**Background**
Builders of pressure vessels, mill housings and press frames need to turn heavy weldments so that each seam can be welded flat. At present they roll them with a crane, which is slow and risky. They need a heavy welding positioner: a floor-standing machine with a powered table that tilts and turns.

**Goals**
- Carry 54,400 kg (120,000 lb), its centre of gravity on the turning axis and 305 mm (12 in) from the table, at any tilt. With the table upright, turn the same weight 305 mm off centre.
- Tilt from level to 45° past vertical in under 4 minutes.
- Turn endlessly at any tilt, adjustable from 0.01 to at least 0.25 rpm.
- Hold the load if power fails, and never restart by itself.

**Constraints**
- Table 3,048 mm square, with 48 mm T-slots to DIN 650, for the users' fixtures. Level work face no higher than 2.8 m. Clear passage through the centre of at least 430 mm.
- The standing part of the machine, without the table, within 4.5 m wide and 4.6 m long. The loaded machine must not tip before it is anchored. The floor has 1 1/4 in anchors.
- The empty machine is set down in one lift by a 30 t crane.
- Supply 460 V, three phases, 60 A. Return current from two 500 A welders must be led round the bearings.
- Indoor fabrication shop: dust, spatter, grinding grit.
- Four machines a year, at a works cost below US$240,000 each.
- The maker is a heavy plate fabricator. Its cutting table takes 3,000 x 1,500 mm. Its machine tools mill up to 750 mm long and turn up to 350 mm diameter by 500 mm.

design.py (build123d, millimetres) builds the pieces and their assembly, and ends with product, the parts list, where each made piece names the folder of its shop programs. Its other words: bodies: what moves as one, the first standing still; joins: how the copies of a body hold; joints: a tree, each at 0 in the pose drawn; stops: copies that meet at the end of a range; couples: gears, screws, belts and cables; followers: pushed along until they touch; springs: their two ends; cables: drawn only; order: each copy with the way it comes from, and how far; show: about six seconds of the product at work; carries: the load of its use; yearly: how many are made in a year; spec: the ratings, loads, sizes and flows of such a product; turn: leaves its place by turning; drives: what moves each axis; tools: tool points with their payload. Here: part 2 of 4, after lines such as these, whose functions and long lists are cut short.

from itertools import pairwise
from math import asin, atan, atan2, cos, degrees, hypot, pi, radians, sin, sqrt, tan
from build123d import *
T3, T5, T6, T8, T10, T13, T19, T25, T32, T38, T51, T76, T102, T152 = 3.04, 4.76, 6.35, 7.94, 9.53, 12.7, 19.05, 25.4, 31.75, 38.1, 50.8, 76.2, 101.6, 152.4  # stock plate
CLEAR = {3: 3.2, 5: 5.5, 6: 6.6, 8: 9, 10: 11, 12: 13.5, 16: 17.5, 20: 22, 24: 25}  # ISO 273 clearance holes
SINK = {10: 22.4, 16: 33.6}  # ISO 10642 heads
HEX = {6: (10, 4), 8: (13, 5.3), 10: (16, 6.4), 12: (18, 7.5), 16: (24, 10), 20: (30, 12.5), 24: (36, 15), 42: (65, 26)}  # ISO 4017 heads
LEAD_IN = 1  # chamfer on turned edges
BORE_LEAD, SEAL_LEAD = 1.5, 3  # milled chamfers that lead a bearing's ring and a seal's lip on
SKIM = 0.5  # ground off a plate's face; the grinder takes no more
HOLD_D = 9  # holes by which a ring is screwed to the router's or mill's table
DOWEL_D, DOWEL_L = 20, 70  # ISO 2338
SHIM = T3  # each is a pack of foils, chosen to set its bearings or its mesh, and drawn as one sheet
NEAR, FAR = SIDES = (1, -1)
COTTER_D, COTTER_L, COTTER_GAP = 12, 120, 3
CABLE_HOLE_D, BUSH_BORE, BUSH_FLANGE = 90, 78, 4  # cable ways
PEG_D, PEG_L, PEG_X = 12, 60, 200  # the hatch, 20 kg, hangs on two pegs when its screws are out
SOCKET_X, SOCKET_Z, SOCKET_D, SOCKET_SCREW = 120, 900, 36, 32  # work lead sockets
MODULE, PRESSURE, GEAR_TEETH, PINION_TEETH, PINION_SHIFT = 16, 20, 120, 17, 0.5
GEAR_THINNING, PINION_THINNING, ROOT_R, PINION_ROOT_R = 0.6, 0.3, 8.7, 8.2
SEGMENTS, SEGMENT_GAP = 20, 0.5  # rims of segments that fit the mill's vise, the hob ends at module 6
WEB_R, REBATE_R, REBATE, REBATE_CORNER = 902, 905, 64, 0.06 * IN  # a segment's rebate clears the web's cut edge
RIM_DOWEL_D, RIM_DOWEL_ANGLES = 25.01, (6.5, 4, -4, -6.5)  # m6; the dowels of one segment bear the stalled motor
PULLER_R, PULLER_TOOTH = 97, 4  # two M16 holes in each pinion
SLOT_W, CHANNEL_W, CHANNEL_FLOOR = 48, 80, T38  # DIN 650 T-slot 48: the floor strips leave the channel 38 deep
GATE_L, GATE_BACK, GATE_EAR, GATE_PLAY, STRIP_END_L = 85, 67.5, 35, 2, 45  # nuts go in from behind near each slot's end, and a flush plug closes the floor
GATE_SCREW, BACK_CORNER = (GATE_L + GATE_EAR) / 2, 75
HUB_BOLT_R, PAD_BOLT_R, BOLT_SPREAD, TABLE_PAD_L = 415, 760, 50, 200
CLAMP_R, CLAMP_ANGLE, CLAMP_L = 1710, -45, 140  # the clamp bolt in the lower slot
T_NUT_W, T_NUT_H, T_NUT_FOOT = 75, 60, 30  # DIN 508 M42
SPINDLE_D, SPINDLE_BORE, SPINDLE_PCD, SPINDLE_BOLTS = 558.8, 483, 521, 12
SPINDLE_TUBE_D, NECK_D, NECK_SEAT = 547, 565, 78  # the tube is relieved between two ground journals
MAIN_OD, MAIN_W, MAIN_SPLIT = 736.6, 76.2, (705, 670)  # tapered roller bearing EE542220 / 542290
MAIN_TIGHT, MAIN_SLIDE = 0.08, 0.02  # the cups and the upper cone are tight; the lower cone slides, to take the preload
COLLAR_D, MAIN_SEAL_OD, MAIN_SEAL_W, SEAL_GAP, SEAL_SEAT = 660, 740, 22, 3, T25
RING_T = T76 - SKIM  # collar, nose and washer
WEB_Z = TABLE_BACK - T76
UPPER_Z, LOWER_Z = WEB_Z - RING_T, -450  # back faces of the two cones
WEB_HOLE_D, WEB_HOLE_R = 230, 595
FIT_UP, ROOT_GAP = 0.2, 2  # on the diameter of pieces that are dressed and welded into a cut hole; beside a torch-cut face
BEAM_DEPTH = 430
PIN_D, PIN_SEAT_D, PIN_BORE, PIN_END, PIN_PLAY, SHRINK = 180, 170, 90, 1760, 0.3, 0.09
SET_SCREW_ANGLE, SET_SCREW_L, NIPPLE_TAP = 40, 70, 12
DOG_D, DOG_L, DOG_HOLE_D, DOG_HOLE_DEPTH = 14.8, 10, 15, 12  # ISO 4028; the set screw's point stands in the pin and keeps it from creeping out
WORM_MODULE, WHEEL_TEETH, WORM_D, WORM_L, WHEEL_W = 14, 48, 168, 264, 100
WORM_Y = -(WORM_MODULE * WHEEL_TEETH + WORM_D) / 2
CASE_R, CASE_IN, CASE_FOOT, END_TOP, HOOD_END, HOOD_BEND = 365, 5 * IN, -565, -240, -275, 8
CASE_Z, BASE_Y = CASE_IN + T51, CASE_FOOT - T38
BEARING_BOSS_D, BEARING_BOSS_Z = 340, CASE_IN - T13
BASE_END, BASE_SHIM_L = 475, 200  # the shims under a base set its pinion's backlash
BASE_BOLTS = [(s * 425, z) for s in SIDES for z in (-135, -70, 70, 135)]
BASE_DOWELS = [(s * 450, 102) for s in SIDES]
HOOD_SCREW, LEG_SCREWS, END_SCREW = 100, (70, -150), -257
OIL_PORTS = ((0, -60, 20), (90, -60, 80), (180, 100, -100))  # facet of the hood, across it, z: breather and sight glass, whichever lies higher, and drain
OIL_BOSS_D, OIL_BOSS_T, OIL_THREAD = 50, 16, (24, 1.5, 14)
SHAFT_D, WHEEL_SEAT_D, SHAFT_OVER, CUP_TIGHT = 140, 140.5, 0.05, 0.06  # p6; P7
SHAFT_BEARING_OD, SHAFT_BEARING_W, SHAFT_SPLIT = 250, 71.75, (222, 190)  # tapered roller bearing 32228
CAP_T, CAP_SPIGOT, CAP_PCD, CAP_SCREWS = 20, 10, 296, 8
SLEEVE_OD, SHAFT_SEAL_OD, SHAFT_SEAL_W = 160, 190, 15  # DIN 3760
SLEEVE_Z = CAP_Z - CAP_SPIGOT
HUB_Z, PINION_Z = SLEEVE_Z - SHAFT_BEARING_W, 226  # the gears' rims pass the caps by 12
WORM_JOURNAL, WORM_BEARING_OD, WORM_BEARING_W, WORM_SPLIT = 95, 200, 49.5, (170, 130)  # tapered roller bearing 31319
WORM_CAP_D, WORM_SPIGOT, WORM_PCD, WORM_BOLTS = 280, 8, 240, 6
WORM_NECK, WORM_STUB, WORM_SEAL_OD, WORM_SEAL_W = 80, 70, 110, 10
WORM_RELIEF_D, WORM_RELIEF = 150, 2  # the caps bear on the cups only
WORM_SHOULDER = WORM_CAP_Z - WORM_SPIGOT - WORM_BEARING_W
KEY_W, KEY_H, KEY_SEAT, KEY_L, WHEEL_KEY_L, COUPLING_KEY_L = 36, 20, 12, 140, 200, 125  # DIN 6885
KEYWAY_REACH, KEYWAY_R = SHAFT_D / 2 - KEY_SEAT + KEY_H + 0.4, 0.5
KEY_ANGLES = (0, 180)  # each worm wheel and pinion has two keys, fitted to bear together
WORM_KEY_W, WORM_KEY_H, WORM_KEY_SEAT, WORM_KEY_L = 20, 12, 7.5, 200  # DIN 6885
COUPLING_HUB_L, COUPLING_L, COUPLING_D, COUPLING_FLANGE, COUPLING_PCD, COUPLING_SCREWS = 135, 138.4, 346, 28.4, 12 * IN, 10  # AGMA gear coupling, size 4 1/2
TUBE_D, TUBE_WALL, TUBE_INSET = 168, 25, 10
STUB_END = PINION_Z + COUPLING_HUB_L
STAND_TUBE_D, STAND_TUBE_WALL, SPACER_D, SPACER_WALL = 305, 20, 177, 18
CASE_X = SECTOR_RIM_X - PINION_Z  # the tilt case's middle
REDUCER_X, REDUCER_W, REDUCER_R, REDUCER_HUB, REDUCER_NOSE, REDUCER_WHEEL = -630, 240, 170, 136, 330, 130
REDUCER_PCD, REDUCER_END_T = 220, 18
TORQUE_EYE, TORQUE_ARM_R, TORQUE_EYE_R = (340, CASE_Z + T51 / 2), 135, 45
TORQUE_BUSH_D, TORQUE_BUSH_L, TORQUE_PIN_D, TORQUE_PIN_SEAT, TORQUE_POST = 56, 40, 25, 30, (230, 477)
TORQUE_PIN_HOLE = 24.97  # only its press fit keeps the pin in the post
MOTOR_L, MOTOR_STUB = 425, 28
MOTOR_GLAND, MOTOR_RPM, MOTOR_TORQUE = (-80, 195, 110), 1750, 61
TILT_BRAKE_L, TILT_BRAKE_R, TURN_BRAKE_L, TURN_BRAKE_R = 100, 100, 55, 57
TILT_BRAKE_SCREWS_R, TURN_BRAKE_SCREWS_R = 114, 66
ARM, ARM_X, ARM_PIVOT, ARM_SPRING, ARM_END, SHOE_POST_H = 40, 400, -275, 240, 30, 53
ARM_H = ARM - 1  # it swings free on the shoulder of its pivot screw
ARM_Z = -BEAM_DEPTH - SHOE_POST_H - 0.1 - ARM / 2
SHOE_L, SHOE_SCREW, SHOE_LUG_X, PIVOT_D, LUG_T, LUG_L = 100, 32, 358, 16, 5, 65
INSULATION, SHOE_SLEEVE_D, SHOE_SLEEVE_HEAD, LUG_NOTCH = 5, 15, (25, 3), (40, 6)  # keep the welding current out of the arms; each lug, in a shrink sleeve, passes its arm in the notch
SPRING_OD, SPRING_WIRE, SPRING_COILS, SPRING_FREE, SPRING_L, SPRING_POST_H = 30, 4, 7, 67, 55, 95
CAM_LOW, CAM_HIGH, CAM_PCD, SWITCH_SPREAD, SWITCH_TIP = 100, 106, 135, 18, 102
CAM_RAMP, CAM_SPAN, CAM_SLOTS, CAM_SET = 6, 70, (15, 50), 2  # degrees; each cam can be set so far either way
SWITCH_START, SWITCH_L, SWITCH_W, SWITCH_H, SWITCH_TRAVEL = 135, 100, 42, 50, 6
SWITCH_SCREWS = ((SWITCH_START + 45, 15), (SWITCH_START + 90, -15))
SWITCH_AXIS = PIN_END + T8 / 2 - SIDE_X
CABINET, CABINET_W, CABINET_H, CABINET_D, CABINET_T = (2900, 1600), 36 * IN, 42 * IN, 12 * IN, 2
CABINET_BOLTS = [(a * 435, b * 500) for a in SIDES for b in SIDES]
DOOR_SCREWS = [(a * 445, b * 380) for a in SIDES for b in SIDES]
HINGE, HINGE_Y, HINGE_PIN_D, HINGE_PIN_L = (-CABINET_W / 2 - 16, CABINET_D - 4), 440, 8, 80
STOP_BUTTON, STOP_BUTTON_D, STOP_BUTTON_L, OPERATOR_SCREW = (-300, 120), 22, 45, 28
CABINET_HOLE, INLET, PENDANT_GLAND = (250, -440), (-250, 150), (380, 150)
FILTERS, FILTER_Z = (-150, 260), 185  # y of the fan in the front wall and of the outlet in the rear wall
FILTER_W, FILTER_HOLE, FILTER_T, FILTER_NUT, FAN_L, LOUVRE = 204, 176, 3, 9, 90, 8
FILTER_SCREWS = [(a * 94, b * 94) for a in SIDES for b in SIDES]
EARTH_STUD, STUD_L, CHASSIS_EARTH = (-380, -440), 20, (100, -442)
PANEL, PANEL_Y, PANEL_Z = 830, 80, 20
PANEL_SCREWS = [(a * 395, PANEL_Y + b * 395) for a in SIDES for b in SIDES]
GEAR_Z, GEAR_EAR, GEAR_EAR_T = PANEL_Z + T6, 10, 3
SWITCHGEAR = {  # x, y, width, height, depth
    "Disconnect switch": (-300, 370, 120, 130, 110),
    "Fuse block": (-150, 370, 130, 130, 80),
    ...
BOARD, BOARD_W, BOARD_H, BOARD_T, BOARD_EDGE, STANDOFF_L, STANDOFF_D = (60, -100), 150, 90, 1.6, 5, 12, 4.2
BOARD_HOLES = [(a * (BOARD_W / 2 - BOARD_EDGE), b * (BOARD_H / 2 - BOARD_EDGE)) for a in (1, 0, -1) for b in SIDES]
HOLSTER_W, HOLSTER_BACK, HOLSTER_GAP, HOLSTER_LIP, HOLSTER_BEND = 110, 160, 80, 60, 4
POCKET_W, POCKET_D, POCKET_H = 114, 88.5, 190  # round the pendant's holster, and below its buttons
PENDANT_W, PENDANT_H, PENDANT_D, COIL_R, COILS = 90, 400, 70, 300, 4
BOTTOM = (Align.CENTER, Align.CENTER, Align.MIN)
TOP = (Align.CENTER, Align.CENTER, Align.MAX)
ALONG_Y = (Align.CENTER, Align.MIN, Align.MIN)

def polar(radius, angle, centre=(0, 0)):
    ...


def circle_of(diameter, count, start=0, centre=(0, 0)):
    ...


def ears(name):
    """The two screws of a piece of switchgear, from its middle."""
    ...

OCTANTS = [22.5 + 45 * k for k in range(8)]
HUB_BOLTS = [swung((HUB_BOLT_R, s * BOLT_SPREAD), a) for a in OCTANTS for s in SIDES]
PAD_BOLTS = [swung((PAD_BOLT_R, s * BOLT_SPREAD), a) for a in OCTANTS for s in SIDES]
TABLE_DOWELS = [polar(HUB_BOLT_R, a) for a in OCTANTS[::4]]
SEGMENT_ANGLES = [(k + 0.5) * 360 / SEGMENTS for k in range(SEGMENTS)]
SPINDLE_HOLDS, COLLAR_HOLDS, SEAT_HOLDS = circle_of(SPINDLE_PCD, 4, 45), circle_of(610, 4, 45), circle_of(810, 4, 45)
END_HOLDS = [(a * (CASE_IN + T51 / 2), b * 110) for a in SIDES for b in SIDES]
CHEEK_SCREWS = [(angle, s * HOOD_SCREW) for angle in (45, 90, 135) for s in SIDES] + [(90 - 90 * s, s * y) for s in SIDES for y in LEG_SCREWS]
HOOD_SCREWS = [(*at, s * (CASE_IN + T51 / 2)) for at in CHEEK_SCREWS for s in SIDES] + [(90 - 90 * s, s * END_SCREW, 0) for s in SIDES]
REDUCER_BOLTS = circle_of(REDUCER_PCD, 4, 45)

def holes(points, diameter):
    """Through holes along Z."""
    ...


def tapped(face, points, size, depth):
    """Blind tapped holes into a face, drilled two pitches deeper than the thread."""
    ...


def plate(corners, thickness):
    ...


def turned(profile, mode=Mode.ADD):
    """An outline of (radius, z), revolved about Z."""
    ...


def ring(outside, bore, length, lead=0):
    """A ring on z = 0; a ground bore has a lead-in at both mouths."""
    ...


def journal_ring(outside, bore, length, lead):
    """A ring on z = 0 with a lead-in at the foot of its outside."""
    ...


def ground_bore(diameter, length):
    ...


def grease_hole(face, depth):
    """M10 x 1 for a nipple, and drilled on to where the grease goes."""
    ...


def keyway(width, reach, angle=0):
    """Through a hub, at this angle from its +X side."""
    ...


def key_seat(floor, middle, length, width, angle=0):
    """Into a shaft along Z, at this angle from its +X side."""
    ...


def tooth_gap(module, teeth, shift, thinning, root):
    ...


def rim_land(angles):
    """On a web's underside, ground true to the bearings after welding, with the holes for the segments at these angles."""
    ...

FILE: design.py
def make_slot_plug():
    """Flush with the table's back, on z = 0, and with the channel's floor."""
    with BuildPart() as part:
        Box(GATE_L + 2 * GATE_EAR, T76, T13, align=TOP)
        Box(GATE_L - GATE_PLAY, T76, T13 + CHANNEL_FLOOR, align=TOP)
        with Locations(*[(s * GATE_SCREW, 0) for s in SIDES]):
            CounterSinkHole(CLEAR[10] / 2, SINK[10] / 2, counter_sink_angle=90)
    return part.part


def make_table_pad():
    with BuildPart() as part:
        Box(T76, TABLE_PAD_L, T76, align=BOTTOM)
        holes([(0, s * BOLT_SPREAD) for s in SIDES], 24)
    return part.part


def make_gear_web():
    """Half the bull gear's web; the whole is wider than the cutting table."""
    with BuildPart() as part:
        with BuildSketch():
            Circle(WEB_R)
            Circle(SPINDLE_BORE / 2, mode=Mode.SUBTRACT)
            Rectangle(2 * WEB_R, WEB_R, align=ALONG_Y[:2], mode=Mode.INTERSECT)
        extrude(amount=T76)
        rim_land(SEGMENT_ANGLES[:SEGMENTS // 2])
        holes([polar(WEB_HOLE_R, a) for a in OCTANTS[:4]], WEB_HOLE_D)
        holes(HUB_BOLTS[:8] + PAD_BOLTS[:8], CLEAR[24])
        holes(TABLE_DOWELS[:1], DOWEL_D)
    return part.part


def make_spindle_neck():
    """The upper cone's journal. Neck, tube and nose are welded end to end with full penetration, for the lathe can't swing the spindle."""
    r = (SPINDLE_D + MAIN_TIGHT) / 2
    with BuildPart() as part:
        turned([(SPINDLE_BORE / 2, 0), (r - BORE_LEAD, 0), (r, BORE_LEAD), (r, NECK_SEAT), (NECK_D / 2, NECK_SEAT), (NECK_D / 2, T152), (SPINDLE_BORE / 2, T152)])
        holes(SPINDLE_HOLDS, HOLD_D)
    return part.part


def make_spindle():
    with BuildPart() as part:
        ring(SPINDLE_TUBE_D, SPINDLE_BORE, WEB_Z - T152 - LOWER_Z - SHIM - RING_T)
    return part.part


def make_spindle_nose():
    with BuildPart() as part:
        journal_ring(SPINDLE_D - MAIN_SLIDE, SPINDLE_BORE, RING_T, BORE_LEAD)
        holes(SPINDLE_HOLDS, HOLD_D)
        tapped(Rot(180, 0, 0), circle_of(SPINDLE_PCD, SPINDLE_BOLTS), 20, 50)
    return part.part


def make_spindle_collar():
    with BuildPart() as part:
        journal_ring(COLLAR_D, NECK_D + FIT_UP, RING_T, SEAL_LEAD)
        holes(COLLAR_HOLDS, HOLD_D)
    return part.part


def make_spindle_shim():
    """The washer's bolts clamp it solid."""
    with BuildPart() as part:
        ring(SPINDLE_D - 2, SPINDLE_BORE, SHIM)
        holes(circle_of(SPINDLE_PCD, SPINDLE_BOLTS), 21)  # ISO 273 fine
    return part.part


def make_spindle_washer():
    """Preloads the bearings, in place of a locknut too large for the lathe."""
    with BuildPart() as part:
        journal_ring(COLLAR_D, SPINDLE_BORE, RING_T, SEAL_LEAD)
        holes(SPINDLE_HOLDS, HOLD_D)
        holes(circle_of(SPINDLE_PCD, SPINDLE_BOLTS), CLEAR[20])
    return part.part


# Worm cases, pinions and cross shaft


def make_case_base():
    """Drawn in the case's x and z."""
    with BuildPart() as part:
        Box(2 * BASE_END, 2 * CASE_Z, T38, align=BOTTOM)
        holes(BASE_BOLTS, CLEAR[24])
        holes(BASE_DOWELS, DOWEL_D)
    return part.part


def make_base_shim():
    with BuildPart() as part:
        with Locations((BASE_END - BASE_SHIM_L / 2, 0)):
            Box(BASE_SHIM_L, 2 * CASE_Z, SHIM, align=BOTTOM)
        holes(BASE_BOLTS[:4], CLEAR[24] + 1)
        holes([(x, s * z) for x, z in BASE_DOWELS[:1] for s in SIDES], CLEAR[20])
    return part.part


def octagon(flat, end):
    """The round side of a case, from leg to leg."""
    short = flat * tan(radians(22.5))
    return [(flat, end), (flat, short), (short, flat), (-short, flat), (-flat, short), (-flat, end)]


def on_hood(angle, across, z):
    return Rot(0, 0, angle) * Location((CASE_R, across, z), (0, 90, 0))


def make_bearing_boss():
    with BuildPart() as part:
        ring(BEARING_BOSS_D, SHAFT_BEARING_OD - CUP_TIGHT, T76, LEAD_IN)
        tapped(Pos(0, 0, T76), circle_of(CAP_PCD, CAP_SCREWS), 16, 34)
    return part.part


def make_case_cheek():
    inner, shoulder = CASE_R - T76, END_TOP + ROOT_GAP
    with BuildPart() as part:
        with BuildSketch() as outline:
            Polygon(*octagon(CASE_R, shoulder), (-inner, shoulder), (-inner, CASE_FOOT), (inner, CASE_FOOT), (inner, shoulder), align=None)
            fillet(outline.vertices().filter_by_position(Axis.X, -inner - 1, inner + 1).filter_by_position(Axis.Y, END_TOP, 0), ROOT_GAP)
            fillet(outline.vertices().filter_by_position(Axis.Y, 0, CASE_R), 3 * HOOD_BEND)
        extrude(amount=T51)
        holes([(0, 0)], BEARING_BOSS_D + FIT_UP)
        for at in CHEEK_SCREWS:
            tapped(on_hood(*at, T51 / 2), [(0, 0)], 10, 24)
    return part.part


def make_case_end():
    """Drawn about the worm's axis."""
    r = (WORM_BEARING_OD - CUP_TIGHT) / 2
    with BuildPart() as part:
        plate([(-CASE_Z, CASE_FOOT - WORM_Y), (CASE_Z, CASE_FOOT - WORM_Y), (CASE_Z, END_TOP - WORM_Y), (-CASE_Z, END_TOP - WORM_Y)], T76)
        turned([(0, 0), (r, 0), (r, T76 - BORE_LEAD), (r + BORE_LEAD, T76), (0, T76)], Mode.SUBTRACT)
        holes(END_HOLDS, HOLD_D)
        tapped(Pos(0, 0, T76), circle_of(WORM_PCD, WORM_BOLTS), 16, 34)
        tapped(Pos(0, 0, T76), [(0, END_SCREW - WORM_Y)], 10, 24)
    return part.part


def make_case_hood():
    """Hood and caps are bedded in sealant; the worm set runs in a bath of synthetic gear oil, ISO VG 680."""
    with BuildPart() as part:
        with BuildSketch():
            for flat, radius, mode in ((CASE_R + T5, HOOD_BEND + T5, Mode.ADD), (CASE_R, HOOD_BEND, Mode.SUBTRACT)):
                with BuildSketch(mode=mode) as edge:
                    Polygon(*octagon(flat, HOOD_END), align=None)
                    fillet(edge.vertices().filter_by_position(Axis.Y, 0, flat), radius)
        extrude(amount=CASE_Z, both=True)
        with Locations(*[on_hood(*at) for at in HOOD_SCREWS]):
            Hole(CLEAR[10] / 2, 2 * T5)
        with Locations(*[on_hood(*at) for at in OIL_PORTS]):
            Hole(CLEAR[24] / 2, 2 * T5)
    return part.part


def make_oil_boss():
    with BuildPart() as part:
        ring(OIL_BOSS_D, OIL_THREAD[0], OIL_BOSS_T)
    return part.part


def make_stand_cheek():
    with BuildPart() as part:
        plate(octagon(CASE_R, CASE_FOOT), T51)
        holes([(0, 0)], BEARING_BOSS_D + FIT_UP)
    return part.part


def make_stand_tube():
    with BuildPart() as part:
        ring(STAND_TUBE_D, STAND_TUBE_D - 2 * STAND_TUBE_WALL, 2 * BEARING_BOSS_Z)
        grease_hole(Location((0, STAND_TUBE_D / 2, BEARING_BOSS_Z), (-90, 0, 0)), STAND_TUBE_D / 2)
    return part.part


def make_stand_spacer():
    with BuildPart() as part:
        ring(SPACER_D, SPACER_D - 2 * SPACER_WALL, 2 * HUB_Z)
        keyway(KEY_W, KEYWAY_REACH)
    return part.part


def cap_outside(diameter, seat, spigot):
    """Flange on z = 0 and spigot below it, from the outer face round to the inner."""
    r, pilot, c = diameter / 2, (seat - 0.15) / 2, LEAD_IN
    return [(r - c, CAP_T), (r, CAP_T - c), (r, 0), (pilot, 0), (pilot, c - spigot), (pilot - c, -spigot)]


def seal_pocket(seal, width, shaft, spigot):
    floor, r, lip, c = SEAL_GAP + width - spigot, seal / 2, shaft / 2 + 1.5, LEAD_IN
    return [(r + c, -spigot), (r, c - spigot), (r, floor), (lip, floor), (lip, CAP_T - c), (lip + c, CAP_T)]


def make_shaft_cap():
    with BuildPart() as part:
        turned(cap_outside(BEARING_BOSS_D, SHAFT_BEARING_OD, CAP_SPIGOT) + seal_pocket(SHAFT_SEAL_OD, SHAFT_SEAL_W, SLEEVE_OD, CAP_SPIGOT))
        with Locations(*[(x, y, CAP_T) for x, y in circle_of(CAP_PCD, CAP_SCREWS)]):
            CounterSinkHole(CLEAR[16] / 2, SINK[16] / 2, counter_sink_angle=90)
    return part.part


def worm_cap(middle):
    turned(cap_outside(WORM_CAP_D, WORM_BEARING_OD, WORM_SPIGOT) + [(WORM_RELIEF_D / 2, -WORM_SPIGOT), (WORM_RELIEF_D / 2, WORM_RELIEF - WORM_SPIGOT), *middle])
    holes(circle_of(WORM_PCD, WORM_BOLTS), CLEAR[16])


def make_worm_cap_open():
    with BuildPart() as part:
        worm_cap(seal_pocket(WORM_SEAL_OD, WORM_SEAL_W, WORM_NECK, WORM_SPIGOT - WORM_RELIEF))
    return part.part


def make_worm_cap_blind():
    """Its bearing may stand above the oil, and is greased."""
    with BuildPart() as part:
        worm_cap([(0, WORM_RELIEF - WORM_SPIGOT), (0, CAP_T)])
        grease_hole(Pos(0, 0, CAP_T), CAP_T + WORM_SPIGOT)
    return part.part


def make_shaft_shim():
    with BuildPart() as part:
        ring(BEARING_BOSS_D, SHAFT_BEARING_OD + 1, SHIM)
        holes(circle_of(CAP_PCD, CAP_SCREWS), CLEAR[16])
    return part.part


def make_worm_shim():
    with BuildPart() as part:
        ring(WORM_CAP_D, WORM_BEARING_OD + 1, SHIM)
        holes(circle_of(WORM_PCD, WORM_BOLTS), CLEAR[16])
    return part.part


def make_seal_sleeve():
    bore, r, length, c = (SHAFT_D - SHRINK) / 2, SLEEVE_OD / 2, PINION_Z - SLEEVE_Z, LEAD_IN
    with BuildPart() as part:
        turned([(bore + c, 0), (r - c, 0), (r, c), (r, length - 3 * c), (r - c, length), (bore + c, length), (bore, length - c), (bore, c)])
    return part.part


def shaft_profile(tail):
    """Radius and z along a pinion's shaft. Each seat is larger than the one before it, so that a hub grips only on its own; they are ground from bar, longer than the lathe takes."""
    end, cone_seat = SHAFT_D / 2, (SHAFT_D + SHAFT_OVER) / 2
    half = [(WHEEL_SEAT_D / 2, HUB_Z - 2), (cone_seat, HUB_Z), (cone_seat, SLEEVE_Z - 2), (end, SLEEVE_Z)]
    return [(end, -tail), *[(r, -z) for r, z in half[::-1]], *half, (end, PINION_Z + T152)]


def pinion_shaft(tail):
    """Wheel, cones, sleeves and hubs go on warm, with play; the shaft is lowered through the wheel onto a gauge block, and the others stop against the wheel in turn."""
    turned([(0, -tail), *shaft_profile(tail), (0, PINION_Z + T152)])
    for angle in KEY_ANGLES:
        key_seat(SHAFT_D / 2 - KEY_SEAT, 0, WHEEL_KEY_L, KEY_W, angle)
        key_seat(SHAFT_D / 2 - KEY_SEAT, PINION_Z + T152 / 2, KEY_L, KEY_W, angle)


def make_tilt_shaft():
    with BuildPart() as part:
        pinion_shaft(STUB_END)
        key_seat(SHAFT_D / 2 - KEY_SEAT, -PINION_Z - COUPLING_HUB_L / 2, COUPLING_KEY_L, KEY_W)
    return part.part


def make_turn_shaft():
    with BuildPart() as part:
        pinion_shaft(PINION_Z)
    return part.part


def pinion_outline(stock=0):
    """With a tooth on the +X axis."""
    gap = tooth_gap(MODULE, PINION_TEETH, PINION_SHIFT, PINION_THINNING - 2 * stock / cos(radians(PRESSURE)), PINION_ROOT_R - stock)
    with BuildSketch() as outline:
        Circle(MODULE * (PINION_TEETH / 2 + 1 + PINION_SHIFT))
        with PolarLocations(0, PINION_TEETH, 180 / PINION_TEETH):
            add(gap, mode=Mode.SUBTRACT)
    return outline.sketch


def make_pinion():
    with BuildPart() as part:
        extrude(pinion_outline(), T152)
        ground_bore(SHAFT_D - SHRINK, T152)
        tapped(Pos(0, 0, T152), [polar(PULLER_R, s * PULLER_TOOTH * 360 / PINION_TEETH) for s in SIDES], 16, 32)
        with BuildSketch():
            for angle in KEY_ANGLES:
                RectangleRounded(KEYWAY_REACH, KEY_W, KEYWAY_R, rotation=angle, align=(Align.MIN, Align.CENTER))
        extrude(amount=T152, mode=Mode.SUBTRACT)
    return part.part


def make_tube_flange():
    """The far flange is tacked in the machine with its pinion 0.8 ahead of the near one, and then welded: at rated load the near pinion takes 62%."""
    with BuildPart() as part:
        ring(COUPLING_D, TUBE_D + FIT_UP, T38 - SKIM)
        holes(circle_of(COUPLING_PCD, COUPLING_SCREWS), 20)
    return part.part


def make_torque_tube():
    with BuildPart() as part:
        ring(TUBE_D, TUBE_D - 2 * TUBE_WALL, 2 * (CASE_X - PINION_Z - COUPLING_L - TUBE_INSET))
    return part.part


def make_torque_arm():
    """Drawn about the worm's axis, in the case's y and z."""
    toward, fan = degrees(atan2(TORQUE_EYE[1], TORQUE_EYE[0])), 90 - degrees(asin((TORQUE_ARM_R - TORQUE_EYE_R) / hypot(*TORQUE_EYE)))
    hub, end = [[polar(r, toward + a, centre) for a in angles] for r, centre, angles in ((TORQUE_ARM_R, (0, 0), (fan, 180, -fan)), (TORQUE_EYE_R, TORQUE_EYE, (-fan, 0, fan)))]
    with BuildPart() as part:
        with BuildSketch():
            with BuildLine():
                ThreePointArc(*hub)
                Line(hub[2], end[0])
                ThreePointArc(*end)
                Line(end[2], hub[0])
            make_face()
        extrude(amount=T19)
        holes([(0, 0)], 100)
        holes(REDUCER_BOLTS, CLEAR[16])
        holes([TORQUE_EYE], TORQUE_BUSH_D)
    return part.part


def make_torque_post():
    length = TORQUE_POST[1] - TORQUE_POST[0]
    with BuildPart() as part:
        Box(T51, T51, length, align=TOP)
        Hole(TORQUE_PIN_HOLE / 2, TORQUE_PIN_SEAT + 3)
    return part.part


# Ground shoes, limit cam and controls


def make_shoe_arm():
    with BuildPart() as part:
        with Locations((0, (ARM_PIVOT + ARM_SPRING) / 2)):
            Box(ARM, ARM_SPRING - ARM_PIVOT + 2 * ARM_END, ARM_H)
        holes([(0, ARM_PIVOT)], PIVOT_D)
        with Locations(*[Location((0, s * SHOE_SCREW, 0), (0, 90, 0)) for s in SIDES]):
            Hole(SHOE_SLEEVE_D / 2)
        with Locations((0, 0, -ARM_H / 2)):
            Box(2 * ARM, LUG_NOTCH[0], 2 * LUG_NOTCH[1], mode=Mode.SUBTRACT)
    return part.part


def make_ground_shoe():
    """Drawn about the spindle's axis."""
    back = ARM_X - ARM / 2 - INSULATION
    with BuildPart() as part:
        with BuildSketch():
            Polygon((COLLAR_D / 4, -SHOE_L / 2), (back, -SHOE_L / 2), (back, SHOE_L / 2), (COLLAR_D / 4, SHOE_L / 2), align=None)
            Circle(COLLAR_D / 2, mode=Mode.SUBTRACT)
        extrude(amount=ARM / 2, both=True)
        tapped(Location((back, 0, 0), (0, 90, 0)), [(0, s * SHOE_SCREW) for s in SIDES], 10, 24)
        tapped(Location((SHOE_LUG_X, 0, -ARM / 2), (180, 0, 0)), [(0, 0)], 12, 24)
    return part.part


def make_shoe_plate():
    """Insulates a shoe's back from its arm."""
    with BuildPart() as part:
        Box(ARM, SHOE_L + 2 * INSULATION, INSULATION, align=BOTTOM)
        holes([(0, s * SHOE_SCREW) for s in SIDES], CLEAR[10])
    return part.part


def make_shoe_sleeve():
    """Insulates a shoe's screw from the arm, its flange under the screw's head."""
    bore, r, (head, thick) = CLEAR[10] / 2, (SHOE_SLEEVE_D + SHAFT_OVER) / 2, SHOE_SLEEVE_HEAD
    with BuildPart() as part:
        turned([(bore, -ARM), (r, -ARM), (r, 0), (head / 2, 0), (head / 2, thick), (bore, thick)])
    return part.part


def make_shoe_post():
    with BuildPart() as part:
        Box(T51, T51, SHOE_POST_H, align=BOTTOM)
        holes([(0, 0)], 12)
    return part.part


def make_spring_post():
    with BuildPart() as part:
        Box(T25, T51, SPRING_POST_H, align=TOP)
        with Locations(Location((0, 0, ARM_Z + BEAM_DEPTH), (0, 90, 0))):
            Hole(20 / 2)
    return part.part


def make_shoe_spring():
    with BuildPart() as part:
        ring(SPRING_OD, SPRING_OD - 2 * SPRING_WIRE, SPRING_L)
    return part.part


def make_limit_cam():
    """Drawn about the tilt axis, the top of its ramp on +X; the second copy is turned over."""
    bore = PIN_BORE / 2 + 3 * LEAD_IN
    with BuildPart() as part:
        with BuildSketch():
            with BuildLine():
                Polyline(polar(bore, -CAM_RAMP), polar(CAM_LOW, -CAM_RAMP), (CAM_HIGH, 0))
                RadiusArc((CAM_HIGH, 0), polar(CAM_HIGH, CAM_SPAN), -CAM_HIGH)
                Line(polar(CAM_HIGH, CAM_SPAN), polar(bore, CAM_SPAN))
                RadiusArc(polar(bore, CAM_SPAN), polar(bore, -CAM_RAMP), bore)
            make_face()
            for angle in CAM_SLOTS:
                with Locations(polar(CAM_PCD / 2, angle)):
                    SlotCenterToCenter(CAM_PCD * radians(CAM_SET), CLEAR[8], rotation=angle + 90, mode=Mode.SUBTRACT)
        extrude(amount=T8)
    return part.part


def make_panel():
    with BuildPart() as part:
        with BuildSketch():
            with Locations((0, PANEL_Y)):
                RectangleRounded(PANEL, PANEL, 10)
        extrude(amount=T6)
        holes(PANEL_SCREWS, CLEAR[8])
        holes([(x + u, y + v) for name, (x, y, *_) in SWITCHGEAR.items() for u, v in ears(name)], 5)
        holes([(BOARD[0] + x, BOARD[1] + y) for x, y in BOARD_HOLES], STANDOFF_D)
    return part.part


def make_relay_board():
    with BuildPart() as part:
        Box(BOARD_W, BOARD_H, BOARD_T, align=BOTTOM)
        holes(BOARD_HOLES, CLEAR[3])
    return part.part


def make_holster():
    """A strip bent to a J, its back on x = 0 and its inner floor on y = 0."""
    with BuildPart() as part:
        with BuildSketch():
            for grow, mode in ((T3, Mode.ADD), (0, Mode.SUBTRACT)):
                with BuildSketch(mode=mode) as edge:
                    with Locations((T3 + HOLSTER_GAP / 2, -grow)):
                        Rectangle(HOLSTER_GAP + 2 * grow, HOLSTER_BACK + grow, align=ALONG_Y[:2])
                    fillet(edge.vertices().group_by(Axis.Y)[0], HOLSTER_BEND + grow)
            with Locations((HOLSTER_GAP, HOLSTER_LIP)):
                Rectangle(HOLSTER_GAP, HOLSTER_BACK, align=ALONG_Y[:2], mode=Mode.SUBTRACT)
        extrude(amount=HOLSTER_W / 2, both=True)
    return part.part


def make_pendant_pocket():
    """A strip bent to a U, its legs ending on y = 0."""
    with BuildPart() as part:
        with BuildSketch():
            for grow, mode in ((T3, Mode.ADD), (0, Mode.SUBTRACT)):
                with BuildSketch(mode=mode) as edge:
                    Rectangle(POCKET_W + 2 * grow, POCKET_D + grow, align=ALONG_Y[:2])
                    fillet(edge.vertices().group_by(Axis.Y)[-1], HOLSTER_BEND + grow)
        extrude(amount=POCKET_H)
    return part.part


# Bought: screws, pins and keys


def shank(size, length):
    turned([(0, 0), (size / 2, 0), (size / 2, 0.6 - length), (size / 2 - 0.6, -length), (0, -length)])


def hex_socket(flats, top, depth):
    with BuildSketch(Plane.XY.offset(top)) as outline:
        RegularPolygon(flats / 2, 6, major_radius=False)
    extrude(outline.sketch, -depth, mode=Mode.SUBTRACT)


def hex_bolt(size, length):
    flats, height = HEX[size]
    corner, bevel = flats / sqrt(3) + 0.01, 0.062 * flats
    with BuildPart() as part:
        with BuildSketch():
            RegularPolygon(flats / 2, 6, major_radius=False)
        extrude(amount=height)
        turned([(0, 0), (corner, 0), (corner, height - bevel), (flats / 2 - 0.2, height), (0, height)], Mode.INTERSECT)
        shank(size, length)
    return part.part


def socket_screw(size, length, head, key):
    with BuildPart() as part:
        Cylinder(head / 2, size, align=BOTTOM)
        hex_socket(key, size, 0.55 * size)
        shank(size, length)
    return part.part


def pan_screw(size, length, head, height):
    with BuildPart() as part:
        Cylinder(head / 2, height, align=BOTTOM)
        fillet(part.edges().sort_by(Axis.Z)[-1], height / 2)
        with Locations((0, 0, height)), PolarLocations(0, 2, 0, 180):
            Box(size, size / 5, height, mode=Mode.SUBTRACT)
        shank(size, length)
    return part.part


def dowel(diameter, length):
    with BuildPart() as part:
        Cylinder(diameter / 2, length, align=BOTTOM)
        chamfer(part.edges().filter_by(GeomType.CIRCLE), diameter / 10)
    return part.part


def parallel_key(width, height, length):
    """Lying along Z on x = 0."""
    with BuildPart() as part:
        with BuildSketch(Plane.YZ):
            SlotOverall(length, width, rotation=90)
        extrude(amount=height)
    return part.part


def make_cover_screw():
    with BuildPart() as part:
        turned([(0, 0), (8.75, 0), (8.75, 1), (6.8, 3.8), (3.6, 5.5), (0, 5.5)])
        hex_socket(6, 5.5, 3.3)
        shank(10, 20)
    return part.part


def sunk_screw(size, length, key):
    height = (SINK[size] - size) / 2
    with BuildPart() as part:
        turned([(0, 0), (SINK[size] / 2, 0), (size / 2, -height), (0, -height)])
        shank(size, length)
        hex_socket(key, 0, 0.4 * size)
    return part.part


def make_set_screw():
    with BuildPart() as part:
        shank(20, SET_SCREW_L - DOG_L)
        turned([(0, DOG_L - SET_SCREW_L), (DOG_D / 2, DOG_L - SET_SCREW_L), (DOG_D / 2, -SET_SCREW_L), (0, -SET_SCREW_L)])
        hex_socket(10, 0, 12)
    return part.part


def make_pivot_screw():
    shoulder = ARM + 0.2
    with BuildPart() as part:
        turned([(0, -18), (5.4, -18), (6, -17.4), (6, 0), (PIVOT_D / 2 - 0.03, 0), (PIVOT_D / 2 - 0.03, shoulder), (12, shoulder), (12, shoulder + 11), (0, shoulder + 11)])
        hex_socket(8, shoulder + 11, 6)
    return part.part


def make_standoff():
    with BuildPart() as part:
        ring(STANDOFF_D, 3, STANDOFF_L)
    return part.part

def make_t_nut():
    with BuildPart() as part:
        Box(T_NUT_W, T_NUT_W, T_NUT_FOOT, align=TOP)
        Box(T_NUT_W, SLOT_W - 0.5, T_NUT_H - T_NUT_FOOT, align=BOTTOM)
        holes([(0, 0)], 42)
    return part.part


def make_grease_nipple():
    with BuildPart() as part:
        with BuildSketch():
            RegularPolygon(11 / 2, 6, major_radius=False)
        extrude(amount=4)
        turned([(0, 4), (2.5, 4), (2.5, 8), (3.25, 10), (2, 12), (0, 12)])
        shank(10, 8)
    return part.part


def oil_fitting():
    size, _, length = OIL_THREAD
    with BuildSketch() as outline:
        RegularPolygon(15, 6, major_radius=False)
    extrude(outline.sketch, 9)
    shank(size, length)


def make_oil_plug():
    with BuildPart() as part:
        oil_fitting()
    return part.part


def make_sight_glass():
    with BuildPart() as part:
        oil_fitting()
        with Locations((0, 0, 9)):
            Hole(10, 2)
    return part.part


def make_breather():
    with BuildPart() as part:
        oil_fitting()
        turned([(0, 9), (8, 9), (8, 14), (15, 14), (15, 24), (11, 28), (0, 28)])
    return part.part


def make_torque_bush():
    with BuildPart() as part:
        ring(TORQUE_BUSH_D + 0.4, TORQUE_PIN_D - 0.6, TORQUE_BUSH_L)
    return part.part


# Bought: bearings and seals


def cone(bore, width, split):
    """Inner ring and rollers of a tapered roller bearing, its back face on z = 0."""
    with BuildPart() as part:
        turned([(bore / 2 + 2, 0), (split[0] / 2, 0), (split[1] / 2, width), (bore / 2 + 2, width), (bore / 2, width - 2), (bore / 2, 2)])
    return part.part


def cup(outside, width, split):
    with BuildPart() as part:
        turned([(split[0] / 2 + 0.03, 0), (outside / 2 - 2, 0), (outside / 2, 2), (outside / 2, width - 2), (outside / 2 - 2, width), (split[1] / 2 + 0.03, width)])
    return part.part


def lip_seal(shaft, outside, width):
    r, rim = shaft / 2, outside / 2
    with BuildPart() as part:
        turned([(rim, 0), (rim, width), (r + 2, width), (r, width / 2), (r, width / 3), (r + 4, width / 3), (r + 5, width - 3), (rim - 3, width - 3), (rim - 3, 0)])
    return part.part


# Bought: worm set, gear coupling and gearmotor

WORM_LEAD, WORM_SLOPE = pi * WORM_MODULE, WORM_MODULE / WORM_D
STUB_SHOULDER, WORM_TAIL = -REDUCER_X - REDUCER_HUB, -REDUCER_X + REDUCER_HUB - REDUCER_END_T - 2


def make_worm():
    """One start, right hand; the thread's middle crosses +X at z = 0, and the driven end points to -Z."""
    tip, root, slope = WORM_D / 2 + WORM_MODULE, WORM_D / 2 - 1.25 * WORM_MODULE, tan(radians(PRESSURE))
    wide, narrow = WORM_LEAD / 4 + (WORM_MODULE + 1) * slope, WORM_LEAD / 4 - 1.25 * WORM_MODULE * slope
    with BuildPart() as groove:
        with BuildLine() as path:
            Helix(WORM_LEAD, WORM_LEAD, WORM_D / 2)
        with BuildSketch(Plane.XZ):
            Polygon((root, -narrow), (tip + 1, -wide), (tip + 1, wide), (root, narrow), align=None)
        sweep(path=path.line, is_frenet=True)
    shoulder, seat, neck, stub = WORM_SPLIT[1] / 2 - 5, (WORM_JOURNAL + SHAFT_OVER) / 2, WORM_NECK / 2, WORM_STUB / 2
    end = WORM_SHOULDER + WORM_BEARING_W
    with BuildPart() as part:
        Cylinder(tip, WORM_L, rotation=(0, 0, 90))
        for turn in range(-5, 4):
            add(groove.part.moved(Pos(0, 0, (turn + 0.5) * WORM_LEAD)), mode=Mode.SUBTRACT)
        turned([
            (0, -WORM_TAIL), (stub - 2, -WORM_TAIL), (stub, 2 - WORM_TAIL), (stub, -STUB_SHOULDER), (neck - 1, -STUB_SHOULDER), (neck, 3 - STUB_SHOULDER), (neck, -end),
            (seat, -end), (seat, -WORM_SHOULDER), (shoulder, -WORM_SHOULDER), (shoulder, WORM_SHOULDER), (seat, WORM_SHOULDER), (seat, end), (0, end),
        ])
        with Locations((0, 0, -WORM_TAIL)):
            Hole(20 / 2, 42)
        key_seat(stub - WORM_KEY_SEAT, REDUCER_X + REDUCER_END_T / 2, WORM_KEY_L, WORM_KEY_W)
    return part.part


def make_worm_wheel():
    """Bronze rim on a steel centre, with a tooth gap on each axis."""
    pitch = WORM_MODULE * WHEEL_TEETH / 2
    twist, gap = degrees(WHEEL_W * WORM_SLOPE / pitch), tooth_gap(WORM_MODULE, WHEEL_TEETH, 0, 1.2, 7.6)
    rim, hub, bore = pitch - 4 * WORM_MODULE, 125, (WHEEL_SEAT_D - SHRINK) / 2
    with BuildSketch(Plane.XY.offset(-WHEEL_W / 2)) as teeth:
        Circle(pitch + WORM_MODULE)
        with PolarLocations(0, WHEEL_TEETH, -twist / 2):
            add(gap, mode=Mode.SUBTRACT)
    half = [(rim, WHEEL_W / 2), (rim - 15, 20), (hub + 15, 20), (hub, 35), (hub, HUB_Z - 4), (90, HUB_Z - 4), (90, HUB_Z), (bore + 2, HUB_Z), (bore, HUB_Z - 2)]
    with BuildPart() as part:
        add(Solid.extrude_linear_with_rotation(teeth.sketch.face(), (0, 0, -WHEEL_W / 2), (0, 0, WHEEL_W), twist))
        holes([(0, 0)], 2 * rim)
        turned(half + [(r, -z) for r, z in half[::-1]])
        for angle in KEY_ANGLES:
            keyway(KEY_W, KEYWAY_REACH, angle)
    return part.part


def make_coupling_hub():
    """Half a gear coupling; its crowned hub and the sleeve that floats on it are drawn as one."""
    bore, flange = (SHAFT_D - SHRINK) / 2, COUPLING_L - COUPLING_FLANGE
    with BuildPart() as part:
        turned([(bore + 2, 0), (100, 0), (100, 15), (128, 15), (135, 22), (135, flange), (COUPLING_D / 2, flange), (COUPLING_D / 2, COUPLING_L), (120, COUPLING_L), (120, COUPLING_HUB_L), (bore, COUPLING_HUB_L), (bore, 2)])
        keyway(KEY_W, KEYWAY_REACH)
        holes(circle_of(COUPLING_PCD, COUPLING_SCREWS), 21)
    return part.part


def make_reducer_case():
    """Drawn about its hollow output, which lies along X; the motor stands on its +Y end."""
    with BuildPart() as part:
        with BuildSketch(Plane.YZ):
            Circle(REDUCER_R)
            Polygon((60, -159), (250, -REDUCER_W / 2), (250, REDUCER_W / 2), (60, 159), align=None)
        extrude(amount=REDUCER_W / 2, both=True)
        with Locations(Location((0, 250, 0), (-90, 0, 0))):
            Cone(REDUCER_W / 2 - 20, REDUCER_W / 2, REDUCER_NOSE - 250, align=BOTTOM)
        Cylinder(REDUCER_WHEEL + 15, 126, rotation=(0, 90, 0), mode=Mode.SUBTRACT)
        Cylinder(47.55, REDUCER_W, rotation=(0, 90, 0), mode=Mode.SUBTRACT)
        Cylinder(40, REDUCER_NOSE, rotation=(-90, 0, 0), align=BOTTOM, mode=Mode.SUBTRACT)
        with Locations(*[Location((REDUCER_W / 2, y, z), (0, 90, 0)) for y, z in REDUCER_BOLTS]):
            Hole(16 / 2, 32)
    return part.part


def make_reducer_output():
    """With the end disc by which a bolt draws it against the worm's shoulder."""
    half = [(WORM_STUB / 2, REDUCER_HUB), (47.5, REDUCER_HUB), (47.5, 62.9), (58, 62.9), (58, 25), (REDUCER_WHEEL, 25)]
    with BuildPart() as part:
        turned(half + [(r, -z) for r, z in half[::-1]])
        keyway(WORM_KEY_W, WORM_STUB / 2 - WORM_KEY_SEAT + WORM_KEY_H + 0.4)
        turned([(CLEAR[20] / 2, -REDUCER_HUB), (47.5, -REDUCER_HUB), (47.5, REDUCER_END_T - REDUCER_HUB), (CLEAR[20] / 2, REDUCER_END_T - REDUCER_HUB)])
    return part.part


def make_motor_stator():
    """Its flange on z = 0, its shaft along -Z."""
    gland_x, box_y, box_z = MOTOR_GLAND
    with BuildPart() as part:
        with BuildSketch(Plane.XY.offset(50)):
            Circle(135)
            with PolarLocations(144, 30):
                Rectangle(24, 7)
        extrude(amount=MOTOR_L - 90)
        turned([(0, 0), (REDUCER_W / 2, 0), (REDUCER_W / 2, 15), (138, 35), (138, 50), (0, 50)])
        turned([(0, MOTOR_L - 40), (138, MOTOR_L - 40), (138, MOTOR_L - 10), (128, MOTOR_L), (0, MOTOR_L)])
        with Locations((0, box_y - 15, box_z)):
            Box(120, 100, 110)
        with Locations(Location((gland_x, box_y, box_z), (0, 90, 0))):
            Cylinder(17, -gland_x, align=BOTTOM)
        turned([(0, 0), (22.55, 0), (22.55, 40), (112, 50), (112, 95), (76, 95), (76, 320), (112, 320), (112, 375), (22.55, 385), (22.55, MOTOR_L), (0, MOTOR_L)], Mode.SUBTRACT)
        with Locations(*[(x, y, MOTOR_L) for x, y in circle_of(2 * TILT_BRAKE_SCREWS_R, 3, 90)]):
            Hole(10 / 2, 22)
        with Locations(*[(x, y, MOTOR_L) for x, y in circle_of(2 * TURN_BRAKE_SCREWS_R, 3, 90)]):
            Hole(6 / 2, 16)
    return part.part


def make_motor_rotor():
    """Its shaft carries the gearbox's first pinion, and the brake's hub."""
    tip, stub = REDUCER_WHEEL + 1 - REDUCER_NOSE, MOTOR_STUB / 2
    with BuildPart() as part:
        turned([(0, tip), (22.5, tip), (22.5, 40.6), (27, 41.1), (27, 95), (75, 95), (75, 320), (27, 320), (27, 383.9), (22.5, 384.4), (22.5, MOTOR_L), (stub, MOTOR_L), (stub, MOTOR_L + 36), (0, MOTOR_L + 36)])
        with Locations((stub - 1, 0, MOTOR_L + 8)):
            Box(8, 8, 26, align=BOTTOM)
    return part.part


def brake_disc(radius, length):
    """What sits on the motor's rear stub."""
    turned([(MOTOR_STUB / 2, 6.1), (radius, 6.1), (radius, length), (MOTOR_STUB / 2, length)])
    keyway(8, MOTOR_STUB / 2 + 3.3)


def brake_housing(radius, length, bolts, size, room):
    turned([(20, 0), (bolts + size + 3, 0), (bolts + size + 3, size), (radius, size), (radius, length), (0, length), (0, 38), (room, 38), (room, 6), (20, 6)])
    holes(circle_of(2 * bolts, 3, 90), CLEAR[size])
    with Locations(Location((2 - radius, 0, length - 16), (0, -90, 0))):
        Cylinder(9, 22, align=BOTTOM)


def make_tilt_brake():
    with BuildPart() as part:
        brake_housing(TILT_BRAKE_R, TILT_BRAKE_L, TILT_BRAKE_SCREWS_R, 10, 86)
    return part.part


def make_tilt_brake_disc():
    with BuildPart() as part:
        brake_disc(85, 37.7)
    return part.part


def make_turn_brake():
    with BuildPart() as part:
        brake_housing(TURN_BRAKE_R, TURN_BRAKE_L, TURN_BRAKE_SCREWS_R, 6, 50)
    return part.part


def make_turn_brake_disc():
    with BuildPart() as part:
        brake_disc(49, 37.7)
    return part.part


# Bought: switches, cabinet and what is in it


def make_limit_switch():
    """Drawn about the tilt axis, along +X."""
    with BuildPart() as part:
        with Locations((SWITCH_START + SWITCH_L / 2, 0)):
            Box(SWITCH_L, SWITCH_W, SWITCH_H, align=BOTTOM)
        with Locations(Location((SWITCH_START, 0, SWITCH_AXIS), (0, 90, 0))):
            Cylinder(10, 36)
            Cylinder(5.05, 36, mode=Mode.SUBTRACT)
        with Locations(Location((SWITCH_START + 10, 0, SWITCH_AXIS), (0, 90, 0))):
            Cylinder(8, 4 + SWITCH_TRAVEL + 4, align=BOTTOM, mode=Mode.SUBTRACT)
        holes(SWITCH_SCREWS, CLEAR[6])
    return part.part


def make_switch_plunger():
    """Its round tip on z = 0."""
    collar = SWITCH_START + 10 - SWITCH_TIP
    with BuildPart() as part:
        Cylinder(5, collar + 8, align=BOTTOM)
        fillet(part.edges().sort_by(Axis.Z)[0], 4.5)
        with Locations((0, 0, collar)):
            Cylinder(7.9, 8, align=BOTTOM)
    return part.part


def make_cable_bush():
    """The membrane that closes it and grips each cable is left out."""
    r, bore = CABLE_HOLE_D / 2, BUSH_BORE / 2
    with BuildPart() as part:
        turned([(bore, -T25), (r - 1, -T25), (r + 0.2, 3 - T25), (r + 0.2, 0), (r + 7, 0), (r + 7, BUSH_FLANGE), (bore + 3, BUSH_FLANGE), (bore, 0)])
    return part.part


def make_cable_lug():
    with BuildPart() as part:
        Box(36, 30, LUG_T, align=BOTTOM)
        with Locations(Location((16, 0, 11), (0, 90, 0))):
            Cylinder(11, LUG_L - 16, align=BOTTOM)
        holes([(0, 0)], 13)
    return part.part


def make_work_socket():
    with BuildPart() as part:
        with BuildSketch():
            SlotCenterToCenter(2 * SOCKET_SCREW, 46)
        extrude(amount=6)
        turned([(0, -50), (SOCKET_D / 2, -50), (SOCKET_D / 2, 0), (20, 0), (20, 26), (7.5, 26), (7.5, -10), (0, -10)])
        with Locations((0, 0, -10)):
            Cylinder(7.5, 40, align=BOTTOM, mode=Mode.SUBTRACT)
        holes([(s * SOCKET_SCREW, 0) for s in SIDES], CLEAR[6])
    return part.part


FILTER_WALLS = [Location((s * CABINET_W / 2, y, FILTER_Z), (0, s * 90, 0)) for s, y in zip(SIDES, FILTERS)]


def knuckles(offset, bore):
    """One leaf of each of the door's two hinges."""
    with Locations(*[Location((HINGE[0], s * HINGE_Y + offset, HINGE[1]), (90, 0, 0)) for s in SIDES]):
        Cylinder(HINGE_PIN_D, HINGE_PIN_L / 2)
        Cylinder(bore / 2, HINGE_PIN_L / 2, mode=Mode.SUBTRACT)


def make_cabinet():
    t = CABINET_T
    with BuildPart() as part:
        Box(CABINET_W, CABINET_H, CABINET_D, align=BOTTOM)
        with Locations((0, 0, t)):
            Box(CABINET_W - 2 * t, CABINET_H - 2 * t, CABINET_D, align=BOTTOM, mode=Mode.SUBTRACT)
        with Locations(*PANEL_SCREWS):
            Cylinder(10, PANEL_Z, align=BOTTOM)
        with Locations(*[(x, y, CABINET_D) for x, y in DOOR_SCREWS]):
            Box(22, 30, 20, align=TOP)
            Hole(6 / 2, 20)
        with Locations(*[(x, y, PANEL_Z) for x, y in PANEL_SCREWS]):
            Hole(8 / 2, 16)
        holes(CABINET_BOLTS, CLEAR[12])
        holes([CABINET_HOLE], CABLE_HOLE_D)
        for (x, z), diameter in ((INLET, 63), (PENDANT_GLAND, 25)):
            with Locations(Location((x, -CABINET_H / 2, z), (90, 0, 0))):
                Cylinder(diameter / 2 + 8, 12, align=TOP)
                Hole(diameter / 2, 12)
        for wall in FILTER_WALLS:
            with Locations(wall):
                Box(FILTER_HOLE, FILTER_HOLE, 2 * t, mode=Mode.SUBTRACT)
                with Locations(*FILTER_SCREWS):
                    Cylinder(6, FILTER_NUT, align=TOP)
                    Hole(5 / 2, FILTER_NUT)
        with Locations((*EARTH_STUD, t)):
            Cylinder(4, STUD_L, align=BOTTOM)
        with Locations(*[(HINGE[0] - 5, s * HINGE_Y - HINGE_PIN_L / 4, HINGE[1] - 22) for s in SIDES]):
            Box(21, HINGE_PIN_L / 2, 6, align=(Align.MIN, Align.CENTER, Align.MIN))
            Box(10, HINGE_PIN_L / 2, 22, align=(Align.MIN, Align.CENTER, Align.MIN))
        knuckles(-HINGE_PIN_L / 4, HINGE_PIN_D)
    return part.part


def air_filter(depth):
    """A louvred flange on z = 0, its body behind."""
    Box(FILTER_W, FILTER_W, FILTER_T, align=BOTTOM)
    Box(FILTER_HOLE, FILTER_HOLE, 12, align=BOTTOM)
    Box(FILTER_HOLE - 2, FILTER_HOLE - 2, depth, align=TOP)
    with GridLocations(0, 2 * LOUVRE, 1, 10):
        Box(FILTER_HOLE - 20, LOUVRE, 3 * depth, mode=Mode.SUBTRACT)
    holes(FILTER_SCREWS, CLEAR[5])


def make_filter_fan():
    with BuildPart() as part:
        air_filter(FAN_L)
    return part.part


def make_outlet_filter():
    with BuildPart() as part:
        air_filter(20)
    return part.part


def make_cabinet_door():
    """Drawn in the cabinet's frame."""
    x, y, *_ = SWITCHGEAR["Disconnect switch"]
    with BuildPart() as part:
        with BuildSketch(Plane.XY.offset(CABINET_D)):
            RectangleRounded(CABINET_W + 10, CABINET_H + 10, 5)
        extrude(amount=CABINET_T)
        with BuildSketch(Plane.XY.offset(CABINET_D)):
            RectangleRounded(CABINET_W + 10, CABINET_H + 10, 5)
            Rectangle(CABINET_W + 4, CABINET_H + 4, mode=Mode.SUBTRACT)
        extrude(amount=-16)
        with Locations((*EARTH_STUD, CABINET_D)):
            Cylinder(4, STUD_L, align=TOP)
        with Locations(*[(HINGE[0] + 6, s * HINGE_Y + HINGE_PIN_L / 4, HINGE[1]) for s in SIDES]):
            Box(12, HINGE_PIN_L / 2, 6)
        knuckles(HINGE_PIN_L / 4, HINGE_PIN_D + 0.2)
        holes(DOOR_SCREWS, CLEAR[6])
        holes([(x, y)], 14)
        holes([(x + s * OPERATOR_SCREW, y) for s in SIDES], CLEAR[5])
        holes([STOP_BUTTON], STOP_BUTTON_D + 0.5)
    return part.part


def switchgear(name, poles, ribs=0):
    """A block on a base with two ears; its terminals step back at the top and bottom."""
    _, _, w, h, d = SWITCHGEAR[name]
    step = min(22, h / 3)
    Box(w, h + 4 * GEAR_EAR, GEAR_EAR_T, align=BOTTOM)
    Box(w, h, 0.7 * d, align=BOTTOM)
    Box(w, h - 2 * step, d, align=BOTTOM)
    with Locations((0, 0, 0.7 * d)), GridLocations(w / poles, h - step, poles, 2):
        Cylinder(min(4, w / poles / 3), 6, mode=Mode.SUBTRACT)
    if ribs:
        with Locations((0, 0, d)), GridLocations(w / ribs, 0, ribs, 1):
            Box(w / ribs / 3, h - 3 * step, 8, mode=Mode.SUBTRACT)
    holes(ears(name), CLEAR[5])


def switchgear_block(name, poles, ribs=0):
    with BuildPart() as part:
        switchgear(name, poles, ribs)
    return part.part


def make_disconnect_switch():
    with BuildPart() as part:
        switchgear("Disconnect switch", 3)
        Box(8, 8, CABINET_D + 24 - GEAR_Z, align=BOTTOM)
    return part.part


def make_disconnect_handle():
    """Its base is screwed to the door on a gasket, takes a padlock through the lever, and keeps the door shut while the switch is on. Base and lever are drawn as one."""
    with BuildPart() as part:
        with BuildSketch():
            RectangleRounded(76, 76, 8)
        extrude(amount=14)
        with BuildSketch(Plane.XY.offset(14)):
            with Locations((0, 25)):
                SlotOverall(110, 24, rotation=90)
        extrude(amount=28)
        with Locations(Location((0, 30, 28), (0, 90, 0))):
            Hole(9 / 2)
        Box(8.3, 8.3, 24, align=BOTTOM, mode=Mode.SUBTRACT)
        with Locations(*[(s * OPERATOR_SCREW, 0) for s in SIDES]):
            Hole(5 / 2, 11)
    return part.part


def make_stop_button():
    r = STOP_BUTTON_D / 2
    with BuildPart() as part:
        turned([(0, -STOP_BUTTON_L), (r - 2, -STOP_BUTTON_L), (r - 2, -14), (r, -14), (r, 0), (15, 0), (15, 10), (10, 10), (10, 18), (20, 18), (20, 26), (12, 32), (0, 32)])
    return part.part


def make_stop_button_nut():
    with BuildPart() as part:
        with BuildSketch():
            RegularPolygon(13.5, 6, major_radius=False)
        extrude(amount=6)
        holes([(0, 0)], STOP_BUTTON_D)
    return part.part


def make_supply_inlet():
    with BuildPart() as part:
        turned([(0, -14), (31.5, -14), (31.5, 0), (48, 0), (48, 95), (41, 95), (41, 30), (0, 30)])
        with Locations(*[(x, y, 30) for x, y in circle_of(36, 4)]):
            Cylinder(4, 50, align=BOTTOM)
    return part.part


def make_cable_gland():
    with BuildPart() as part:
        with BuildSketch():
            RegularPolygon(15, 6, major_radius=False)
        extrude(amount=18)
        turned([(0, -12), (12.5, -12), (12.5, 0), (14, 18), (11, 30), (0, 30)])
        holes([(0, 0)], 14.2)
    return part.part


def make_pendant():
    """Standing on y = 0, its back on z = 0: two tilt buttons, two turn buttons, turn-off button, lit reset, speed knob and stop button."""
    with BuildPart() as part:
        with BuildSketch():
            RectangleRounded(PENDANT_W, PENDANT_H, 12, align=ALONG_Y[:2])
        extrude(amount=PENDANT_D)
        chamfer(part.edges().filter_by(Plane.XY), 5)
        with Locations((0, 245, PENDANT_D)), GridLocations(40, 35, 2, 3):
            Cylinder(13, 8, align=BOTTOM)
        with Locations((0, 320, PENDANT_D)):
            Cone(18, 14, 20, align=BOTTOM)
        with Locations((0, 368, PENDANT_D)):
            Cylinder(12, 16, align=BOTTOM)
        with Locations((0, 368, PENDANT_D + 16)):
            Cone(22, 17, 14, align=BOTTOM)
        with Locations(Location((0, PENDANT_H, PENDANT_D / 2), (-90, 0, 0))):
            Cone(16, 9, 50, align=BOTTOM)
    return part.part


# Bought: catalogue sizes


def make_case_bolt():
    return hex_bolt(24, 80)


def make_table_bolt():
    return hex_bolt(24, 140)


def make_drain_plug():
    return hex_bolt(24, 24)


def make_washer_bolt():
    return hex_bolt(20, 120)


def make_spring_guide():
    return hex_bolt(20, 70)


def make_worm_cap_bolt():
    return hex_bolt(16, 50)


def make_mounting_bolt():
    return hex_bolt(16, 45)


def make_stub_bolt():
    return hex_bolt(20, 50)


def make_rim_bolt():
    return socket_screw(20, 80, 30, 17)


def make_coupling_screw():
    return socket_screw(20, 55, 30, 17)


def make_guard_screw():
    return hex_bolt(12, 25)


def make_shoe_screw():
    return hex_bolt(10, 70)


def make_hood_screw():
    return hex_bolt(10, 25)


def make_cam_screw():
    return hex_bolt(8, 25)


def make_panel_screw():
    return hex_bolt(8, 16)


def make_earth_screw():
    return hex_bolt(8, 16)


def make_clamp_bolt():
    return hex_bolt(42, CLAMP_L)


def make_cap_screw():
    return sunk_screw(16, 50, 10)


def make_hand_hole_screw():
    return sunk_screw(10, 30, 6)


def make_plug_screw():
    return sunk_screw(10, 30, 6)


def make_switch_screw():
    return socket_screw(6, 70, 10, 5)


def make_socket_screw():
    return socket_screw(6, 20, 10, 5)


def make_pan_screw():
    return pan_screw(5, 10, 9.5, 3.7)


def make_board_screw():
    return pan_screw(3, 6, 5.6, 2.4)


def make_dowel():
    return dowel(DOWEL_D, DOWEL_L)


def make_cotter():
    return dowel(COTTER_D, COTTER_L)


def make_rim_dowel():
    return dowel(RIM_DOWEL_D, DOWEL_L)


def make_torque_pin():
    return dowel(TORQUE_PIN_D, DOWEL_L)


def make_hatch_peg():
    return dowel(PEG_D, PEG_L)


def make_hinge_pin():
    return dowel(HINGE_PIN_D, HINGE_PIN_L)


def make_wheel_key():
    return parallel_key(KEY_W, KEY_H, WHEEL_KEY_L)


def make_hub_key():
    return parallel_key(KEY_W, KEY_H, KEY_L)


def make_coupling_key():
    return parallel_key(KEY_W, KEY_H, COUPLING_KEY_L)


def make_worm_key():
    return parallel_key(WORM_KEY_W, WORM_KEY_H, WORM_KEY_L)


def make_main_cone():
    return cone(SPINDLE_D, MAIN_W, MAIN_SPLIT)


def make_main_cup():
    return cup(MAIN_OD, MAIN_W, MAIN_SPLIT)


def make_shaft_cone():
    return cone(SHAFT_D, SHAFT_BEARING_W, SHAFT_SPLIT)


def make_shaft_cup():
    return cup(SHAFT_BEARING_OD, SHAFT_BEARING_W, SHAFT_SPLIT)


def make_worm_cone():
    return cone(WORM_JOURNAL, WORM_BEARING_W, WORM_SPLIT)


def make_worm_cup():
    return cup(WORM_BEARING_OD, WORM_BEARING_W, WORM_SPLIT)


def make_main_seal():
    return lip_seal(COLLAR_D, MAIN_SEAL_OD, MAIN_SEAL_W)


def make_shaft_seal():
    return lip_seal(SLEEVE_OD, SHAFT_SEAL_OD, SHAFT_SEAL_W)


def make_worm_seal():
    return lip_seal(WORM_NECK, WORM_SEAL_OD, WORM_SEAL_W)


def make_fuse_block():
    return switchgear_block("Fuse block", 3, 3)


def make_main_contactor():
    return switchgear_block("Main contactor", 4)


def make_turn_drive():
    return switchgear_block("Turn drive", 10, 11)


def make_braking_resistor():
    return switchgear_block("Braking resistor", 2, 3)


def make_tilt_contactors():
    return switchgear_block("Tilt contactors", 8, 2)


def make_overload_relay():
    return switchgear_block("Overload relay", 4)


def make_brake_contactor():
    return switchgear_block("Brake contactor", 4)


def make_phase_relay():
    return switchgear_block("Phase relay", 3)


def make_safety_relay():
    return switchgear_block("Safety relay", 4)


def make_control_transformer():
    return switchgear_block("Control transformer", 6, 5)


def make_power_supply():
    return switchgear_block("Power supply", 4, 5)


def make_terminal_strip():
    return switchgear_block("Terminal strip", 35)
